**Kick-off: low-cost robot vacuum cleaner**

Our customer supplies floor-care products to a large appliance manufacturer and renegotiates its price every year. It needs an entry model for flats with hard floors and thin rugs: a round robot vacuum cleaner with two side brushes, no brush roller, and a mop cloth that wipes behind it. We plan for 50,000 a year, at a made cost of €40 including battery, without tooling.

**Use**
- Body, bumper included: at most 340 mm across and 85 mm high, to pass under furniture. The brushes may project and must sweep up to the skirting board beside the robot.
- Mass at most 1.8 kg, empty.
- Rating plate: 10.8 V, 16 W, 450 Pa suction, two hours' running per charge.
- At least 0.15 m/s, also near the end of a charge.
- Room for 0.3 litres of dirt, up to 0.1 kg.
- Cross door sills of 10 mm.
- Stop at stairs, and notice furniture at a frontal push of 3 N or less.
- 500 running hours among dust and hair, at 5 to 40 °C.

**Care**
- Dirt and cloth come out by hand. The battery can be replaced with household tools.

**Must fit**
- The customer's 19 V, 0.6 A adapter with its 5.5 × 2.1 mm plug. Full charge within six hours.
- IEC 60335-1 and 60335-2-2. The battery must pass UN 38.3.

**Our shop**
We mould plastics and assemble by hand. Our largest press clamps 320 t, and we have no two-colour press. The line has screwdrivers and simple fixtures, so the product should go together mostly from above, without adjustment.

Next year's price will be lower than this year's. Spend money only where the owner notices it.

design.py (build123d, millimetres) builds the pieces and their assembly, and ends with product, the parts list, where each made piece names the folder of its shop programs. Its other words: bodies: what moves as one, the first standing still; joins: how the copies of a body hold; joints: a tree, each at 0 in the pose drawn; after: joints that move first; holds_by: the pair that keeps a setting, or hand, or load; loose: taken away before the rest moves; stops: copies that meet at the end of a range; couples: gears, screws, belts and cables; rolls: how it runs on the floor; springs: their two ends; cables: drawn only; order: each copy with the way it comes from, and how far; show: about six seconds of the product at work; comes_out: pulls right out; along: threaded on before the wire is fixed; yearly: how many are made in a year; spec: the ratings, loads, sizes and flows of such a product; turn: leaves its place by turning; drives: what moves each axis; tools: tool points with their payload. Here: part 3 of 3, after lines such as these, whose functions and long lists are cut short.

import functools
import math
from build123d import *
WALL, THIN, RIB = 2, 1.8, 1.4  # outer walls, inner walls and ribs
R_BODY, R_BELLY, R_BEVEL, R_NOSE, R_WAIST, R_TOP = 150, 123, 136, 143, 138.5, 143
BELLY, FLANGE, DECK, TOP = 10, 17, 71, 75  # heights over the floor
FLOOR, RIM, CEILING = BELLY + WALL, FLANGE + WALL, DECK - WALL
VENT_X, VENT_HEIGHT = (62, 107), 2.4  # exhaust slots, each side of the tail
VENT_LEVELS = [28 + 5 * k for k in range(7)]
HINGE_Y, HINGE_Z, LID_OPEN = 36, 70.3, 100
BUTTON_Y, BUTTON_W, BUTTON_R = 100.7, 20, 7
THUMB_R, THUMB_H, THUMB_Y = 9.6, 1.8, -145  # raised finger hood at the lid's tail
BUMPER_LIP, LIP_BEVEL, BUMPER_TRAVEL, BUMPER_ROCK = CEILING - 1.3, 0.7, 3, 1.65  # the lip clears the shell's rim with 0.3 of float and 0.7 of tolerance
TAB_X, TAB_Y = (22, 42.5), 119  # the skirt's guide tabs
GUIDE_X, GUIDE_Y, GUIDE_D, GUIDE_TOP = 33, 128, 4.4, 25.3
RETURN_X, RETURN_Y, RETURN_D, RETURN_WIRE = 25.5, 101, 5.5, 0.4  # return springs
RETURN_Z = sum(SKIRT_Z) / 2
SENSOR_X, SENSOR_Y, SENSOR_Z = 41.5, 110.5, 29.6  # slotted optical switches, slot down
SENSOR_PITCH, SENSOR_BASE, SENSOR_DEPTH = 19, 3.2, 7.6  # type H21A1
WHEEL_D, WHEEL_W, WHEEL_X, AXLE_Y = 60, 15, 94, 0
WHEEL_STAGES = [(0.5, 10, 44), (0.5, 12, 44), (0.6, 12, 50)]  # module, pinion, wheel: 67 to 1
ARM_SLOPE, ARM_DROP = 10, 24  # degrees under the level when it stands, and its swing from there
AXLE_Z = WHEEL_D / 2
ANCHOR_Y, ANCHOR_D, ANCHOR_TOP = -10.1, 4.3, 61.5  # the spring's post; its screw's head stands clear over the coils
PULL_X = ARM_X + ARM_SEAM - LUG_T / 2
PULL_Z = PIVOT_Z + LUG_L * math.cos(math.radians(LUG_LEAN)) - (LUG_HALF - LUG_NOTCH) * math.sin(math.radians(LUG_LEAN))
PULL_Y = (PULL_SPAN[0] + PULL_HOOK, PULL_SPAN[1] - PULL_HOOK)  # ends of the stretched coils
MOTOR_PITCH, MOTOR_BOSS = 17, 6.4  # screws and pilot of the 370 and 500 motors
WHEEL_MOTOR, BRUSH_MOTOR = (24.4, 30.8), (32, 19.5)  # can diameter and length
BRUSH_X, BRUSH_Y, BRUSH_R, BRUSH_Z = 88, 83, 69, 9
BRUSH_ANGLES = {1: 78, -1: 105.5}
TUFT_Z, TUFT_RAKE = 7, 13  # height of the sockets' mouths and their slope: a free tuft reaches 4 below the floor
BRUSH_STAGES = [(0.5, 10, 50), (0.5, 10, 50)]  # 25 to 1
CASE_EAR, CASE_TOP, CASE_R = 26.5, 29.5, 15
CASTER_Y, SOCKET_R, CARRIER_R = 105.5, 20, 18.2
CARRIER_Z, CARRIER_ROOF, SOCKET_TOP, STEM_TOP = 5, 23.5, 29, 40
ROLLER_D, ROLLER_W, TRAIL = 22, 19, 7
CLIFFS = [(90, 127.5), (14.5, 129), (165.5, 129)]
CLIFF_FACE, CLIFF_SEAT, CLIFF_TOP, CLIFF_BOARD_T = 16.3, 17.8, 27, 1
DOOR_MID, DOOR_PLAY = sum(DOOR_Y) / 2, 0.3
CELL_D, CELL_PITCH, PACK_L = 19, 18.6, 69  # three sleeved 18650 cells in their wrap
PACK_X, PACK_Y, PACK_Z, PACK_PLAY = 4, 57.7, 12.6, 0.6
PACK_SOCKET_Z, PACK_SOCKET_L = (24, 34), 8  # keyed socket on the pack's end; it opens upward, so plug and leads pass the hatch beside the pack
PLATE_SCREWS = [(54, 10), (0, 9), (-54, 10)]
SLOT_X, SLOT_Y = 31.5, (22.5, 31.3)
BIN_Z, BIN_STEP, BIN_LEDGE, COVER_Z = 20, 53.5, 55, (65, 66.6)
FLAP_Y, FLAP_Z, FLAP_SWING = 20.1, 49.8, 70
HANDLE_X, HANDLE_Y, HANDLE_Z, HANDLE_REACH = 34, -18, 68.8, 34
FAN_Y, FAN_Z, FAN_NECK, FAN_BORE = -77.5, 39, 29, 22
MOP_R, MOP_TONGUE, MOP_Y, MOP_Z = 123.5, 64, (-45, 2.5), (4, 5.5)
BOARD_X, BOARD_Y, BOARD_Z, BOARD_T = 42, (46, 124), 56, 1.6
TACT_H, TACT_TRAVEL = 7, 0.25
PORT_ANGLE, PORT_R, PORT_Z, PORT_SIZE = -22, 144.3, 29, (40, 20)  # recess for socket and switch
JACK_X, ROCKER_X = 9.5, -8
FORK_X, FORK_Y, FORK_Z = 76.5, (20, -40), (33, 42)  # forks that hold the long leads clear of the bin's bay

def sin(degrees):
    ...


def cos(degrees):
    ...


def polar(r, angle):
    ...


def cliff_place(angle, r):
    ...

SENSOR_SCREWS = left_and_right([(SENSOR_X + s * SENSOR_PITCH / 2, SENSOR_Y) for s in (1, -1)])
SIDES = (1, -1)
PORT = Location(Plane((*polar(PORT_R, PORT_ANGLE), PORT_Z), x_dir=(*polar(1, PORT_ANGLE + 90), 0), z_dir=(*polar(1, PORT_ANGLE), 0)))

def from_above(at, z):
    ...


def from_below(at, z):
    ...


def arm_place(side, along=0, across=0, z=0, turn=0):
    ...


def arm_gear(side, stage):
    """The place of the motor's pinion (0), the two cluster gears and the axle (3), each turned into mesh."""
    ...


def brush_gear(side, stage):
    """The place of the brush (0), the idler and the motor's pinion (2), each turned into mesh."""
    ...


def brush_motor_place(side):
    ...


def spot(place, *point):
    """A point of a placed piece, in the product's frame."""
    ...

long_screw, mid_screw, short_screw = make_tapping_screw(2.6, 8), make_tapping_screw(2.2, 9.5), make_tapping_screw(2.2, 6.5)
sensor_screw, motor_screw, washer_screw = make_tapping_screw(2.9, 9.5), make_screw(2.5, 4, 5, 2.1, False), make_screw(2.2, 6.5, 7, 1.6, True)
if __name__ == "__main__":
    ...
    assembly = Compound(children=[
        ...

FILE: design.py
        *[from_below(at, FLOOR) * short_screw for at in PLATE_SCREWS],  # Screw 2.2x6.5
        *[from_below((s * BRUSH_X, BRUSH_Y), BRUSH_Z) * short_screw for s in SIDES],  # Screw 2.2x6.5
        *[from_above(at, SENSOR_Z + SENSOR_BASE) * sensor_screw for at in SENSOR_SCREWS],  # Screw 2.9x9.5
        *[from_above((s * PULL_X, ANCHOR_Y), ANCHOR_TOP) * washer_screw for s in SIDES],  # Washer-head screw
        *[from_above((s * GUIDE_X, GUIDE_Y), GUIDE_TOP) * washer_screw for s in SIDES],  # Washer-head screw
    ])


# Product

def copies(name, *numbers):
    return [f"{name}-{n}" for n in numbers]


def made(folder, material, finish, **more):
    return {"folder": folder, "material": material, "finish": finish, **more}


def bought(name, material, finish, grams, **more):
    return {"bought": name, "material": material, "finish": finish, "grams": grams, **more}


def put(names, way, travel, **more):
    return {"put": [names] if isinstance(names, str) else names, "from": list(way), "travel": travel, **more}


def group(name, first, *steps):
    return {"group": name, "steps": [{"put": [first] if isinstance(first, str) else first}, *steps]}


def hinge(name, on, moves, at, axis, **more):
    return {"name": name, "type": "hinge", "on": on, "moves": moves, "at": list(at), "axis": list(axis), **more}


def wire(d, colour, *points):
    """A lead through points of the frame; a point that begins with a name lies on that body."""
    points = [p if isinstance(p[0], str) else ("frame", *p) for p in points]
    ways = [Vector(b[1:]) - Vector(a[1:]) for a, b in zip(points, points[1:])]
    ways = [(a.normalized() + b.normalized()).normalized() for a, b in zip([ways[0], *ways], [*ways, ways[-1]])]
    return {"d": d, "finish": f"{colour} plastic", "through": [[p[0], [round(v, 2) for v in p[1:]], [round(v, 3) for v in way]] for p, way in zip(points, ways)]}


UP, DOWN, X, Y = (0, 0, 1), (0, 0, -1), (1, 0, 0), (0, 1, 0)
HANDS = [(1, 1, "right"), (2, -1, "left")]  # copy number, side, name
BLACK, GLOSS, ORANGE, IVORY = "#1c1c1e plastic", "#232325 plastic", "#ff9412 plastic", "#ece8dc plastic"
WHEEL_MOTOR_NAME = "brushed DC motor 370, 12 V, 6000 rpm, 0.12 A, stall 1 A and 0.014 N m, knurled shaft, with Hall encoder"
BRUSH_MOTOR_NAME = "brushed DC motor 500, 12 V, 4400 rpm, 0.08 A, stall 0.5 A and 0.009 N m, knurled shaft"
BLOWER_NAME = "brushless fan motor 12 V 7 W, in a centrifugal blower of 500 Pa with inlet guard; its own driver holds 12000 rpm from 9 V up"
TACT_NAME = "tactile switch 6 x 6 x 7, surface mount, 1.6 N"
ROCKER_NAME = "rectangular rocker switch 15 x 10.5, cut-out 13.5 x 8.5, 1-pole, 6 A"
JACK_NAME = "threaded power jack for a 5.5 mm plug, M12 x 1, 24 V 1 A"
MOTOR_THREADS = [{"male": False, "d": 2.5, "pitch": 0.45, "from": [0, s * MOTOR_PITCH / 2, 0], "to": [0, s * MOTOR_PITCH / 2, -3.5]} for s in SIDES]
ROCK_SLIDE = round(GUIDE_X * sin(BUMPER_ROCK), 1)  # knocked from the side, the bumper swings about the far guide post, and lands on the shell's rim 0.1 past its free range
PORT_OUT = (*polar(1, PORT_ANGLE), 0)
VENT_MOUTH = [round(v, 1) for v in polar(R_BODY - WALL + 0.5, -60)]

# The main board's side-entry sockets: side, y, JST series (PH 2 A, XH 3 A, VH 10 A) and ways. Only leads of one kind share a plug.
SOCKETS = {"right wheel": (1, 61, "PH", 5), "right cliff": (1, 73.5, "PH", 4), "charge": (1, 85, "XH", 3), "switch": (1, 95.5, "VH", 2), "right brush": (1, 104, "PH", 2), "right bumper": (1, 112.5, "PH", 3),
           "left wheel": (-1, 61, "PH", 5), "left cliff": (-1, 73.5, "PH", 4), "battery": (-1, 86, "VH", 3), "fan": (-1, 97.2, "XH", 2), "left brush": (-1, 105.5, "PH", 2), "left bumper": (-1, 114, "PH", 3)}
NOSE_SOCKET_X = 16
PLUG_Z = BOARD_Z + BOARD_T + 2.4


def plug(name, way=0, out=9):
    """A lead's first two points at its socket."""
    side, y, *_ = SOCKETS[name]
    return (side * (BOARD_X - 1), y + way, PLUG_Z), (side * (BOARD_X + out - 4), y + way, PLUG_Z)


def wheel_steps(n, s, hand):
    out, inward, name = (s, 0, 0), (-s, 0, 0), hand.title()
    return [
        group(f"{hand} arm", f"{name} gear arm-1",
              put(f"Axle bush-{n}", out, 15),
              group(f"{hand} wheel motor", [f"Wheel motor-{n}", f"Wheel motor rotor-{n}"], put(f"Motor pinion-{n}", out, 10)),
              put(f"@{hand} wheel motor", inward, 35),
              put(copies("Motor screw", 2 * n - 1, 2 * n), out, 15),
              put(copies("Gear pin", 2 * n - 1, 2 * n), out, 15),
              put(f"First gear-{n}", out, 20),
              put(f"Second gear-{n}", out, 20),
              group(f"{hand} axle", f"Wheel axle-{n}", put(f"Axle gear-{n}", out, 15)),
              put(f"@{hand} axle", out, 40),
              put(f"{name} arm cover-1", out, 15),
              put(copies("Screw 2.2x9.5", *range(3 * n - 2, 3 * n + 1)), out, 20),
              group(f"{hand} wheel", f"Wheel hub-{n}", put(f"Tyre-{n}", inward, 20)),
              put(f"@{hand} wheel", inward, 45),
              put(f"E-clip-{n}", spot(Rot(*arm_gear(s, 3).orientation), -1, 0, 0), 14)),
        put(f"@{hand} arm", UP, 70),
        put(f"{name} wheel housing-1", UP, 50),
        put(copies("Screw 2.6x8", *range(3 * n - 2, 3 * n + 1)), UP, 50),
        put(f"Wheel spring-{n}", UP, 20),
        put(f"Washer-head screw-{n}", UP, 20)]


def brush_steps(n, s, hand):
    name = hand.title()
    return [
        group(f"{hand} brush drive", f"{name} brush gearcase-1",
              put(f"Idler pin-{n}", UP, 15),
              put(f"Brush output gear-{n}", UP, 25),
              put(f"Brush idler gear-{n}", UP, 15),
              group(f"{hand} brush motor", [f"Brush motor-{n}", f"Brush motor rotor-{n}"],
                    put(f"Motor pinion-{n + 2}", DOWN, 10),
                    put(f"{name} gearcase cover-1", DOWN, 15),
                    put(copies("Motor screw", 2 * n + 3, 2 * n + 4), DOWN, 10)),
              put(f"@{hand} brush motor", UP, 20)),
        put(f"@{hand} brush drive", UP, 55),
        put(copies("Screw 2.2x9.5", *range(3 * n + 4, 3 * n + 7)), UP, 40)]


def side_brush_steps(n, s, hand):
    return [
        group(f"{hand} brush", f"{hand.title()} brush hub-1", *[put(f"Bristle tuft-{3 * n - 2 + k}", (*polar(cos(TUFT_RAKE), BRUSH_ANGLES[s] + 120 * k), -sin(TUFT_RAKE)), 12) for k in range(3)]),
        put(f"Felt washer-{n}", DOWN, 20),
        put(f"@{hand} brush", DOWN, 20),
        put(f"Screw 2.2x6.5-{10 + n}", DOWN, 15)]


def side_wires(n, s, hand):
    side = lambda *points: [(s * x, y, z) for x, y, z in points]
    encoder = lambda way: spot(arm_place(s, turn=s * ARM_SLOPE), -WHEEL_MOTOR[0] / 2 - 2.5, s * way, -WHEEL_MOTOR[1] - 3.7)
    cliff = spot(cliff_place(*CLIFFS[n]), 0, 0, CLIFF_TOP + CLIFF_BOARD_T)
    tags = sorted((spot(brush_motor_place(s), 0, t * 10, -BRUSH_MOTOR[1] - 3) for t in SIDES), key=lambda p: p[1])
    return [
        *[wire(d, colour, *plug(f"{hand} wheel", way), *side((54, 66 + way / 2, 55 - way / 3), (60, 69.5 + way / 3, 47 - way / 2), (65.5, 66.5, 41.5 - way)), (f"{hand} arm", *encoder(way)))
          for d, colour, way in ((1.1, "red", -4 * s), (1.1, "black", -2 * s), (1.6, "yellow", 2 * s))],
        wire(1.8, "white", *plug(f"{hand} cliff"), *side((75, 72, 60), (105, 63, 59), (120, 52, 58.5), (127, 38, 51)), (*cliff[:2], 38), cliff),
        *[wire(1.1, colour, *plug(f"{hand} brush", way), (tag[0] - s * 4, (tag[1] * 2 + SOCKETS[f"{hand} brush"][1]) / 3, 57.5), tag) for colour, way, tag in zip(("red", "black"), (-1, 1), tags)],
        wire(1.6, "green", *plug(f"{hand} bumper"), *side((52, SENSOR_Y + 2.5, 56), (51, SENSOR_Y + 1.5, 48), (SENSOR_X + 5, SENSOR_Y + 1.25, 41.5), (SENSOR_X + 3.75, SENSOR_Y + 1.25, SENSOR_Z + SENSOR_BASE + 4)))]


def through_forks(s, lane):
    """From the board, over the wheel motor and through the two forks, in which the leads lie one upon another."""
    z = FORK_Z[0] + 0.8 + 1.3 * lane
    return [(s * x, y, z) for x, y, z in ((71 + 1.3 * lane, 60, 59), (74.5 + 1.3 * lane, 40, 53), (FORK_X, FORK_Y[0] + 6, z + 5), (FORK_X, FORK_Y[0], z + 0.3), (FORK_X, FORK_Y[0] - 8, z),
                                          (FORK_X, FORK_Y[1] + 8, z), (FORK_X, FORK_Y[1], z), (FORK_X, FORK_Y[1] - 5, z))]


def port_wire(colour, socket, way, x, y, deep, lane):
    """To the socket panel, behind the right wheel housing."""
    return wire(1.2, colour, *plug(socket, way), (60, SOCKETS[socket][1] + way - 6, 62 + lane / 2), *through_forks(1, lane), (FORK_X + 8, FORK_Y[1] - 13, FORK_Z[0] + 1.3 * lane),
                spot(PORT, x - 4, y + 2, -deep - 16), spot(PORT, x, y, -deep - 6), spot(PORT, x, y, -deep))


def battery_wire(d, colour, way):
    """Its loop of slack lets the pack come out of the hatch, to be unplugged there."""
    socket = PACK_X - (PACK_L + PACK_SOCKET_L) / 2
    loop = [(x - way / 2, y, z) for x, y, z in ((-54, 74, 52), (-57, 54, 40), (-57, 49, 24), (-56, 58, 18))]
    inside = [(x, DOOR_MID + way, z) for x, z in ((-52.5, 28), (-50, 41), (socket - 7, 47), (socket, 41), (socket, PACK_SOCKET_Z[1]))]
    return wire(d, colour, *plug("battery", way), (-52 - way / 2, 83 + way, 58), *loop, *inside)


product = {
    "name": "Robot vacuum cleaner with side brushes and mop cloth",
    "yearly": 50000,
    "pieces": {
        "Chassis": made("chassis", "ABS", BLACK),
        "Upper shell": made("upper_shell", "ABS", BLACK),
        "Front panel": made("front_panel", "ABS", GLOSS),
        "Lid": made("lid", "ABS", GLOSS),
        "Button cap": made("button_cap", "PC", GLOSS),
        "Bumper": made("bumper", "ABS", BLACK),
        "Bumper skirt": made("bumper_skirt", "ABS", BLACK),
        "Bumper spring": made("bumper_spring", "spring steel", "steel"),
        "Right wheel housing": made("right_wheel_housing", "ABS", BLACK),
        "Left wheel housing": made("left_wheel_housing", "ABS", BLACK),
        "Right gear arm": made("right_gear_arm", "PA6-GF30", BLACK),
        "Left gear arm": made("left_gear_arm", "PA6-GF30", BLACK),
        "Right arm cover": made("right_arm_cover", "acetal (POM)", BLACK),
        "Left arm cover": made("left_arm_cover", "acetal (POM)", BLACK),
        "First gear": made("first_gear", "acetal (POM)", IVORY),
        "Second gear": made("second_gear", "PA6", IVORY),
        "Axle gear": made("axle_gear", "acetal (POM)", IVORY),
        "Wheel axle": made("wheel_axle", "cold-heading steel C10C", "nickel"),
        "Wheel hub": made("wheel_hub", "ABS", BLACK),
        "Tyre": made("tyre", "TPE", "black rubber"),
        "Wheel spring": made("wheel_spring", "spring steel", "steel"),
        "Right brush gearcase": made("right_brush_case", "acetal (POM)", BLACK),
        "Left brush gearcase": made("left_brush_case", "acetal (POM)", BLACK),
        "Right gearcase cover": made("right_brush_cover", "acetal (POM)", BLACK),
        "Left gearcase cover": made("left_brush_cover", "acetal (POM)", BLACK),
        "Brush idler gear": made("brush_idler", "acetal (POM)", IVORY),
        "Brush output gear": made("brush_gear", "PA6", IVORY),
        "Right brush hub": made("right_brush_hub", "PP", ORANGE),
        "Left brush hub": made("left_brush_hub", "PP", ORANGE),
        "Felt washer": made("felt_washer", "felt", "black felt"),
        "Caster carrier": made("caster_carrier", "acetal (POM)", BLACK),
        "Caster roller": made("caster_roller", "PA6", BLACK),
        "Caster stem": made("caster_stem", "cold-heading steel C10C", "nickel"),
        "Cliff holder": made("cliff_holder", "ABS", "#38383b plastic"),
        "Cliff window": made("cliff_window", "PC", "#55555a plastic"),
        "Cliff board": made("cliff_board", "FR4", "black plastic"),
        "Main board": made("main_board", "FR4", "green plastic"),
        "Battery door": made("battery_door", "ABS", BLACK),
        "Battery pad": made("battery_pad", "foam", "dark grey foam"),
        "Socket panel": made("socket_panel", "ABS", BLACK),
        "Suction plate": made("suction_plate", "ABS", BLACK),
        "Scraper lip": made("scraper_lip", "rubber EPDM", "black rubber"),
        "Nozzle gasket": made("nozzle_gasket", "foam", "dark grey foam"),
        "Dust bin": made("bin", "ABS", "clear"),
        "Inlet cap": made("inlet_cap", "ABS", "clear"),
        "Inlet flap": made("inlet_flap", "ABS", "clear"),
        "Filter frame": made("filter_frame", "ABS", ORANGE),
        "Filter": made("filter", "felt", "white felt"),
        "Bin cover": made("bin_cover", "ABS", "clear"),
        "Cover seal": made("cover_seal", "foam", "dark grey foam"),
        "Bin handle": made("bin_handle", "ABS", BLACK),
        "Outlet gasket": made("outlet_gasket", "foam", "dark grey foam"),
        "Mop carrier": made("mop_carrier", "ABS", BLACK),
        "Hook tape": made("hook_tape", "fabric", "black fabric"),
        "Mop backing": made("mop_backing", "fabric", "white fabric"),
        "Mop pile": bought("chenille microfibre cloth, 3 mm pile", "fabric", "white fabric", 9),
        "Bristle tuft": bought("tuft of straight nylon filaments 0.2, 53 long, fused at the root", "nylon bristle", "#39393c plastic", 0.3, flexible=True),
        "Bumper strip": bought("self-adhesive rubber strip 9 x 0.7", "rubber", "black rubber", 3),
        "Wheel motor": bought(WHEEL_MOTOR_NAME, "steel", "zinc steel", 38, threads=MOTOR_THREADS),
        "Wheel motor rotor": bought(WHEEL_MOTOR_NAME, "steel", "dark grey steel", 14),
        "Brush motor": bought(BRUSH_MOTOR_NAME, "steel", "zinc steel", 34, threads=MOTOR_THREADS),
        "Brush motor rotor": bought(BRUSH_MOTOR_NAME, "steel", "steel", 10),
        "Motor pinion": bought("nylon pinion, module 0.5, 10 teeth, to press on a 2 mm shaft", "PA6", IVORY, 0.09),
        "Blower": bought(BLOWER_NAME, "PBT-GF30", "#9aa0a8 plastic", 52),
        "Blower impeller": bought(BLOWER_NAME, "PBT-GF30", "#d8dade plastic", 16),
        "Battery pack": bought("lithium-ion battery pack 3S 18650, 10.8 V 3500 mAh, with protection board, thermistor and socket", "lithium cells", "#2a62c8 plastic", 157),
        "Bumper sensor": bought("slotted optical switch H21A1, slot 3.2, two holes 19 apart, 20 mA", "PC", "black plastic", 1),
        "Magnet": {"bought": "MAGNET 6x2"},
        "Start switch": bought(TACT_NAME, "pa6", "black plastic", 0.25),
        "Start switch plunger": bought(TACT_NAME, "pom", "grey plastic", 0.06),
        "Power switch": bought(ROCKER_NAME, "pa66", "black plastic", 1.4),
        "Power switch rocker": bought(ROCKER_NAME, "pa66", "black plastic", 0.5),
        "Charging socket": bought(JACK_NAME, "pa6, glass-filled", "black plastic", 2.4, threads=[{"male": True, "d": 12, "pitch": 1, "from": [0, 0, -14], "to": [0, 0, 0]}]),
        "Charging socket nut": bought(JACK_NAME, "brass, nickel-plated", "nickel", 2.1, threads=[{"male": False, "d": 12, "pitch": 1, "from": [0, 0, -THIN - 4.3], "to": [0, 0, -THIN]}]),
        "Axle bush": bought("sintered bronze bush 5 x 9 x 5", "sintered bronze", "bronze", 1.4),
        "Caster pin": bought("stainless pin 2 x 25", "stainless steel", "stainless steel", 0.61),
        "Lid pin": bought("knurled stainless pin 2 x 28, with a head", "stainless steel", "stainless steel", 0.72),
        "Handle pin": bought("knurled stainless pin 2 x 8, with a head", "stainless steel", "stainless steel", 0.23),
        "Gear pin": bought("hardened and ground pin 2 x 13, knurled at one end", "hardened steel", "steel", 0.31),
        "Idler pin": bought("hardened and ground pin 2 x 11, knurled at one end", "hardened steel", "steel", 0.27),
        "E-clip": {"bought": "DIN6799 3.2"},
        "Motor screw": {"bought": "ISO7045 M2.5x4"},  # with a locking patch on the thread
        "Screw 2.6x8": {"bought": "TAPPING 2.6x8", "finish": "blackened steel"},
        "Screw 2.2x9.5": {"bought": "TAPPING 2.2x9.5", "finish": "blackened steel"},
        "Screw 2.2x6.5": {"bought": "TAPPING 2.2x6.5", "finish": "blackened steel"},
        "Screw 2.9x9.5": {"bought": "TAPPING 2.9x9.5"},
        "Washer-head screw": bought("washer-head screw for plastics 2.2 x 6.5, cross recess, head 7", "steel", "zinc steel", 0.5, threads=[{"male": True, "d": 2.2, "pitch": -1, "from": [0, 0, 0], "to": [0, 0, -6.5]}]),
    },
    "bodies": {
        "frame": ["Chassis-1"],
        **{name: members for n, s, hand in HANDS for name, members in {
            f"{hand} arm": [f"{hand.title()} gear arm-1", f"{hand.title()} arm cover-1", f"Wheel motor-{n}", f"Axle bush-{n}", *copies("Gear pin", 2 * n - 1, 2 * n),
                            *copies("Motor screw", 2 * n - 1, 2 * n), *copies("Screw 2.2x9.5", *range(3 * n - 2, 3 * n + 1))],
            f"{hand} wheel rotor": [f"Wheel motor rotor-{n}", f"Motor pinion-{n}"],
            f"{hand} first gear": [f"First gear-{n}"],
            f"{hand} second gear": [f"Second gear-{n}"],
            f"{hand} wheel": [f"Wheel axle-{n}", f"Axle gear-{n}", f"Wheel hub-{n}", f"Tyre-{n}", f"E-clip-{n}"],
            f"{hand} brush rotor": [f"Brush motor rotor-{n}", f"Motor pinion-{n + 2}"],
            f"{hand} idler": [f"Brush idler gear-{n}"],
            f"{hand} brush": [f"Brush output gear-{n}", f"{hand.title()} brush hub-1", *copies("Bristle tuft", *range(3 * n - 2, 3 * n + 1)), f"Felt washer-{n}", f"Screw 2.2x6.5-{10 + n}"]}.items()},
        "caster": ["Caster carrier-1", "Caster stem-1", "Caster pin-1", "E-clip-3"],
        "roller": ["Caster roller-1"],
        "impeller": ["Blower impeller-1"],
        "bumper": ["Bumper-1", "Bumper skirt-1", "Bumper strip-1"],
        "lid": ["Lid-1", "Magnet-1"],
        "button": ["Button cap-1", "Start switch plunger-1"],
        "rocker": ["Power switch rocker-1"],
        "bin": ["Dust bin-1", "Inlet cap-1", "Filter frame-1", "Filter-1", "Bin cover-1", "Cover seal-1", "Outlet gasket-1", *copies("Handle pin", 1, 2)],
        "handle": ["Bin handle-1"],
        "flap": ["Inlet flap-1"],
        "cloth": ["Mop backing-1", "Mop pile-1"],
    },
    "joins": [
        *[join for n, s, hand in HANDS for join in (
            [f"Axle bush-{n}", f"{hand.title()} gear arm-1", "press"],
            *[[pin, f"{hand.title()} gear arm-1", "press"] for pin in copies("Gear pin", 2 * n - 1, 2 * n)],
            [f"Motor pinion-{n}", f"Wheel motor rotor-{n}", "press"],
            [f"Axle gear-{n}", f"Wheel axle-{n}", "press"],
            [f"Tyre-{n}", f"Wheel hub-{n}", "overmould"],
            [f"Motor pinion-{n + 2}", f"Brush motor rotor-{n}", "press"],
            [f"Idler pin-{n}", f"{hand.title()} brush gearcase-1", "press"],
            *[[f"{hand.title()} brush hub-1", tuft, "overmould"] for tuft in copies("Bristle tuft", *range(3 * n - 2, 3 * n + 1))],
            [f"Lid pin-{n}", "Upper shell-1", "press"],
            [f"Handle pin-{n}", "Bin cover-1", "press"])],
        *[join for n in (1, 2, 3) for join in (
            [f"Cliff board-{n}", f"Cliff holder-{n}", "glue"],
            *[[window, f"Cliff holder-{n}", "glue"] for window in copies("Cliff window", 2 * n - 1, 2 * n)],
            [f"Hook tape-{n}", "Mop carrier-1", "glue"])],
        ["Caster stem-1", "Caster carrier-1", "press"],
        ["Caster pin-1", "Caster carrier-1", "snap"],
        ["Magnet-1", "Lid-1", "glue"],
        ["Magnet-2", "Upper shell-1", "glue"],
        ["Bumper skirt-1", "Bumper-1", "weld"],  # ultrasonic, as is the inlet cap; the ridges that melt are left off
        ["Bumper strip-1", "Bumper-1", "glue"],
        ["Start switch-1", "Main board-1", "solder"],
        ["Power switch-1", "Socket panel-1", "snap"],
        ["Battery door-1", "Chassis-1", "snap"],
        ["Battery pad-1", "Chassis-1", "glue"],
        ["Mop carrier-1", "Chassis-1", "snap"],  # ramped barbs, which let go at about 8 N each
        ["Nozzle gasket-1", "Chassis-1", "glue"],
        ["Inlet cap-1", "Dust bin-1", "weld"],
        ["Filter-1", "Filter frame-1", "glue"],
        ["Cover seal-1", "Bin cover-1", "glue"],
        ["Bin cover-1", "Dust bin-1", "snap"],
        ["Outlet gasket-1", "Dust bin-1", "glue"],
        ["Mop pile-1", "Mop backing-1", "sew"],
    ],
    "joints": [
        *[joint for n, s, hand in HANDS for joint in (
            hinge(f"{hand} suspension", "frame", f"{hand} arm", spot(arm_place(s), 0, 0, 0), X, range=[0, ARM_DROP], lifted=True),
            hinge(f"{hand} wheel", f"{hand} arm", f"{hand} wheel", (s * WHEEL_X, AXLE_Y, AXLE_Z), (-1, 0, 0)),
            *[hinge(f"{hand} {name}", f"{hand} arm", f"{hand} {name}", spot(arm_gear(s, k), 0, 0, 4), (-1, 0, 0)) for k, name in enumerate(("wheel rotor", "first gear", "second gear"))],
            *[hinge(f"{hand} {name}", "frame", f"{hand} {name}", (*spot(brush_gear(s, k), 0, 0, 0)[:2], CASE_EAR), (0, 0, s)) for k, name in enumerate(("brush", "idler", "brush rotor"))])],
        hinge("caster swivel", "frame", "caster", (0, CASTER_Y, SOCKET_TOP), UP),
        hinge("caster roller", "caster", "roller", (0, CASTER_Y + TRAIL, ROLLER_D / 2), (-1, 0, 0)),
        hinge("fan", "frame", "impeller", (0, FAN_Y - 8, FAN_Z), (0, -1, 0)),
        {"name": "bumper", "type": "turn-slide", "on": "frame", "moves": "bumper", "at": [0, GUIDE_Y, RETURN_Z], "axis": [0, -1, 0], "about": list(UP),
         "range": {"slide": [0, BUMPER_TRAVEL], "turn": [-BUMPER_ROCK, BUMPER_ROCK]}, "after": {"bumper.slide": ROCK_SLIDE}},
        hinge("lid", "frame", "lid", (0, HINGE_Y, HINGE_Z), (-1, 0, 0), range=[0, LID_OPEN], holds_by="hand"),  # the magnets hold it shut, and its weight open
        {"name": "button", "type": "slide", "on": "frame", "moves": "button", "at": [0, BUTTON_Y, TOP], "axis": list(DOWN), "range": [0, TACT_TRAVEL], "holds_by": ["Start switch plunger-1", "Start switch-1"]},
        hinge("power switch", "frame", "rocker", spot(PORT, ROCKER_X, 0, 0.75), UP, range=[0, 22], holds_by=["Power switch rocker-1", "Power switch-1"]),
        {"name": "bin", "type": "slide", "on": "frame", "moves": "bin", "at": [0, HANDLE_Y, BIN_Z], "axis": list(UP), "range": [0, 60], "comes_out": True, "holds_by": "hand", "after": {"lid": LID_OPEN}},
        hinge("bin handle", "bin", "handle", (0, HANDLE_Y, HANDLE_Z), X, range=[0, 180], holds_by="hand", after={"lid": LID_OPEN}),
        hinge("inlet flap", "bin", "flap", (0, FLAP_Y, FLAP_Z), (-1, 0, 0), range=[0, FLAP_SWING], holds_by="load"),
        {"name": "cloth", "type": "slide", "on": "frame", "moves": "cloth", "at": [0, MOP_Y[0], MOP_Z[0]], "axis": list(DOWN), "range": [0, 20], "loose": True},  # it clings to the hook tapes and is peeled off
    ],
    "stops": [
        *[{"joint": f"{hand} suspension", "at": at, "between": [f"{hand.title()} gear arm-1", f"{hand.title()} wheel housing-1"]} for n, s, hand in HANDS for at in (0, ARM_DROP)],
        *[{"joint": "bumper.slide", "at": at, "between": ["Bumper skirt-1", "Chassis-1"]} for at in (0, BUMPER_TRAVEL)],
        *[{"joint": "lid", "at": at, "between": ["Lid-1", "Upper shell-1"]} for at in (0, LID_OPEN)],
        {"joint": "button", "at": TACT_TRAVEL, "between": ["Start switch plunger-1", "Start switch-1"]},
        {"joint": "bin", "at": 0, "between": ["Dust bin-1", "Chassis-1"]},
        *[{"joint": "bin handle", "at": at, "between": ["Bin handle-1", "Bin cover-1"]} for at in (0, 180)],
        {"joint": "inlet flap", "at": 0, "between": ["Inlet flap-1", "Dust bin-1"]},
        {"joint": "inlet flap", "at": FLAP_SWING, "between": ["Inlet flap-1", "Inlet cap-1"]},
    ],
    "couples": [
        {"follows": f"{hand} {follows}", "drive": f"{hand} {drive}", "ratio": -stage[2] / stage[1], "between": [small, large]}
        for n, s, hand in HANDS for follows, drive, stage, small, large in (
            ("second gear", "wheel", WHEEL_STAGES[2], f"Second gear-{n}", f"Axle gear-{n}"),
            ("first gear", "second gear", WHEEL_STAGES[1], f"First gear-{n}", f"Second gear-{n}"),
            ("wheel rotor", "first gear", WHEEL_STAGES[0], f"Motor pinion-{n}", f"First gear-{n}"),
            ("idler", "brush", BRUSH_STAGES[1], f"Brush idler gear-{n}", f"Brush output gear-{n}"),
            ("brush rotor", "idler", BRUSH_STAGES[0], f"Motor pinion-{n + 2}", f"Brush idler gear-{n}"))],
    # The wheel spring's ends are those of its coils. Its hook lies ahead of them in the lever's notch, which keeps the coils 0.7 to 1.1 over the housing through the whole drop.
    "springs": [spring for n, s, hand in HANDS for spring in (
        {"copy": f"Wheel spring-{n}", "from": ["frame", [s * PULL_X, PULL_Y[0], PULL_Z]], "to": [f"{hand} arm", [s * PULL_X, PULL_Y[1], PULL_Z]]},
        {"copy": f"Bumper spring-{n}", "from": ["frame", [s * RETURN_X, RETURN_Y, RETURN_Z]], "to": ["bumper", [s * RETURN_X, TAB_Y, RETURN_Z]]})],
    # Wheels: 0.002 N m rated and 0.009 at the current limit, 67 to 1, 73% efficient. Brushes: 0.0013 and 0.006 N m, 25 to 1, 80%.
    "drives": [
        *[drive for n, s, hand in HANDS for drive in (
            {"joint": f"{hand} wheel", "by": [f"Wheel motor-{n}", f"Wheel motor rotor-{n}"], "rated": 0.1, "peak": 0.4, "speed": 400},
            {"joint": f"{hand} brush", "by": [f"Brush motor-{n}", f"Brush motor rotor-{n}"], "rated": 0.025, "peak": 0.12, "speed": 790})],
        {"joint": "fan", "by": ["Blower-1", "Blower impeller-1"], "rated": 0.0035, "peak": 0.006, "speed": 72000}],
    "tools": [{"on": "Dust bin-1", "at": [0, HANDLE_Y, BIN_Z + 15], "payload_kg": 0.1}],  # a full bin
    "rolls": {"along": list(Y), "wheels": [["right wheel", "Tyre-1"], ["left wheel", "Tyre-2"], ["caster roller", "Caster roller-1"]]},
    # Rails. Pack: 10.8 V (9 to 12.6), through the board's 3 A fuse and the power switch, which cuts all drives. It gives 1 A on a bare floor,
    #   1.5 A at the rated 16 W, and 3.2 A for the second in which the controller finds wheels and brushes stalled; its plugs bear 10 A.
    #   Charge: 19 V 0.6 A from the socket, through the board's step-down charger chip, 0.7 A to 12.55 V. It feeds the pack ahead of the power switch and
    #   needs no controller, so it also wakes a pack whose protection has opened; the pack's thermistor stops it outside 0 to 40 C.
    #   Logic: 3.3 V 60 mA from the board's regulator. Sensors: 3.3 V behind a MOSFET, off in sleep, when the board draws 0.2 mA.
    # Wheel motors: a DRV8870 bridge each, limited to 0.7 A; red and black pairs, and a yellow three-core lead for 3.3 V, the encoder's pulses and ground.
    # Brush motors and blower: a low-side MOSFET each, red and black pairs. Bumper sensors: green three-core leads (lamp, signal, common ground).
    # Pack: red and black, and white for its thermistor. Cliff sensors: white four-core leads (3.3 V, switched lamp, signal, ground); they also stop all drives when the robot is lifted. The start switch is on the board.
    "cables": [
        *[lead for hand in HANDS for lead in side_wires(*hand)],
        wire(1.8, "white", (NOSE_SOCKET_X, BOARD_Y[1] - 1, PLUG_Z), (NOSE_SOCKET_X, BOARD_Y[1] + 3, PLUG_Z - 0.3), (12.5, 132.5, 55.5), (6, 132, 47), (1.5, 130.7, 37), spot(cliff_place(*CLIFFS[0]), 0, 0, CLIFF_TOP + CLIFF_BOARD_T)),
        battery_wire(1.6, "red", 4),
        battery_wire(1.6, "black", 0),
        battery_wire(1, "white", -4),
        *[wire(1.2, colour, *plug("fan", way), (-60, 90 + way, 64), *through_forks(-1, lane), (-70, -78, 40 + way), (-35, -98, 42 + way), (-14.5, FAN_Y - 21, FAN_Z + 2 + way))
          for colour, way, lane in (("red", 1.25, 0), ("black", -1.25, 1))],
        port_wire("red", "charge", -2.5, JACK_X, 0, 18.5, 0),
        port_wire("black", "charge", 2.5, JACK_X, 4, 18.5, 1),
        port_wire("red", "switch", -2, ROCKER_X + 5, 0, 16.5, 2),
        port_wire("red", "switch", 2, ROCKER_X, 0, 16.5, 3),
    ],
    "order": [
        {"put": ["Chassis-1"]},
        *[step for n in (1, 2, 3) for step in (
            group(f"cliff sensor {n}", f"Cliff holder-{n}", put(copies("Cliff window", 2 * n - 1, 2 * n), DOWN, 10), put(f"Cliff board-{n}", UP, 10)),
            put(f"@cliff sensor {n}", UP, 50))],
        group("caster", "Caster carrier-1", put("Caster stem-1", DOWN, 45), group("roller", "Caster roller-1", put("Caster pin-1", X, 30)), put("@roller", DOWN, 25)),
        put("@caster", DOWN, 40),
        put("E-clip-3", (-1, 0, 0), 10),
        *[step for hand in HANDS for step in brush_steps(*hand)],
        *[step for hand in HANDS for step in wheel_steps(*hand)],
        put("Nozzle gasket-1", UP, 55),
        put(["Blower-1", "Blower impeller-1"], UP, 60),
        put(copies("Screw 2.6x8", 7, 8), UP, 50),
        group("socket panel", "Socket panel-1", put("Charging socket-1", PORT_OUT, 25), put("Charging socket nut-1", [-v for v in PORT_OUT], 20), put(["Power switch-1", "Power switch rocker-1"], PORT_OUT, 25)),
        put("@socket panel", UP, 50),
        group("bumper", "Bumper-1", put("Bumper skirt-1", DOWN, 15), put("Bumper strip-1", Y, 140)),
        put("@bumper", UP, 60),
        put(copies("Washer-head screw", 3, 4), UP, 55),
        put(copies("Bumper spring", 1, 2), UP, 60),
        put(copies("Bumper sensor", 1, 2), UP, 55),
        put(copies("Screw 2.9x9.5", 1, 2, 3, 4), UP, 55),
        group("board", "Main board-1", put(["Start switch-1", "Start switch plunger-1"], UP, 10)),
        put("@board", UP, 25),
        put(copies("Screw 2.2x6.5", 1, 2, 3), UP, 25),
        group("bin", "Dust bin-1",
              put("Inlet flap-1", UP, 35), put("Inlet cap-1", UP, 20), put("Outlet gasket-1", (0, -1, 0), 10),
              group("filter", "Filter frame-1", put("Filter-1", DOWN, 15)), put("@filter", UP, 15),
              group("bin cover", "Bin cover-1", put("Cover seal-1", DOWN, 20), put("Bin handle-1", UP, 10), put("Handle pin-1", X, 12), put("Handle pin-2", (-1, 0, 0), 12)),
              put("@bin cover", UP, 20)),
        put("@bin", UP, 60),
        group("top", "Upper shell-1",
              put("Magnet-2", UP, 10), group("lid", "Lid-1", put("Magnet-1", DOWN, 10)), put("@lid", UP, 15), put("Lid pin-1", X, 70), put("Lid pin-2", (-1, 0, 0), 70),
              put("Button cap-1", UP, 15), put("Front panel-1", UP, 15), put(copies("Screw 2.2x6.5", 4, 5, 6, 7), DOWN, 60)),
        put("@top", UP, 60),
        put(copies("Screw 2.6x8", *range(9, 15)), DOWN, 65),
        group("nozzle", "Suction plate-1", put("Scraper lip-1", UP, 15)),
        put("@nozzle", DOWN, 20),
        put(copies("Screw 2.2x6.5", 8, 9, 10), DOWN, 25),
        put("Battery pad-1", DOWN, 55),
        put("Battery pack-1", DOWN, 55),
        put("Battery door-1", DOWN, 35),
        group("mop carrier", "Mop carrier-1", put(copies("Hook tape", 1, 2, 3), DOWN, 10)),
        put("@mop carrier", DOWN, 20),
        group("cloth", "Mop backing-1", put("Mop pile-1", DOWN, 10)),
        put("@cloth", DOWN, 10),
        *[step for hand in HANDS for step in side_brush_steps(*hand)],
    ],
    "show": [
        {"move": {"button": TACT_TRAVEL}, "seconds": 0.2},
        {"move": {"button": 0}, "seconds": 0.2},
        {"move": {"roll": 260, "right brush": 720, "left brush": 720, "fan": 2880, "inlet flap": FLAP_SWING}, "seconds": 1.8, "steady": True},
        {"move": {"bumper.slide": BUMPER_TRAVEL}, "seconds": 0.2},
        {"move": {"bumper.slide": 0, "roll": 230, "caster swivel": 180, "right brush": 1080, "left brush": 1080, "fan": 4320, "inlet flap": 0}, "seconds": 1, "steady": True},
        {"move": {"lid": LID_OPEN}, "seconds": 0.9},
        {"move": {"bin handle": 90}, "seconds": 0.4},
        {"move": {"bin": 60}, "seconds": 0.8},
        {"move": {"bin": 0}, "seconds": 0.6},
        {"move": {"bin handle": 0}, "seconds": 0.3},
        {"move": {"lid": 0}, "seconds": 0.7},
    ],
    "spec": {"grams": 1600,
             "size": [None, None, TOP + THUMB_H], "volts": 10.8, "watts": 16, "run_hours": 2,
             "flows": [{"of": "air", "bar": 0.0045, "in": [0, sum(SLOT_Y) / 2, FLOOR], "out": [*VENT_MOUTH, VENT_LEVELS[3] + VENT_HEIGHT / 2], "open": {"inlet flap": FLAP_SWING}, "bore": 2}]},
}
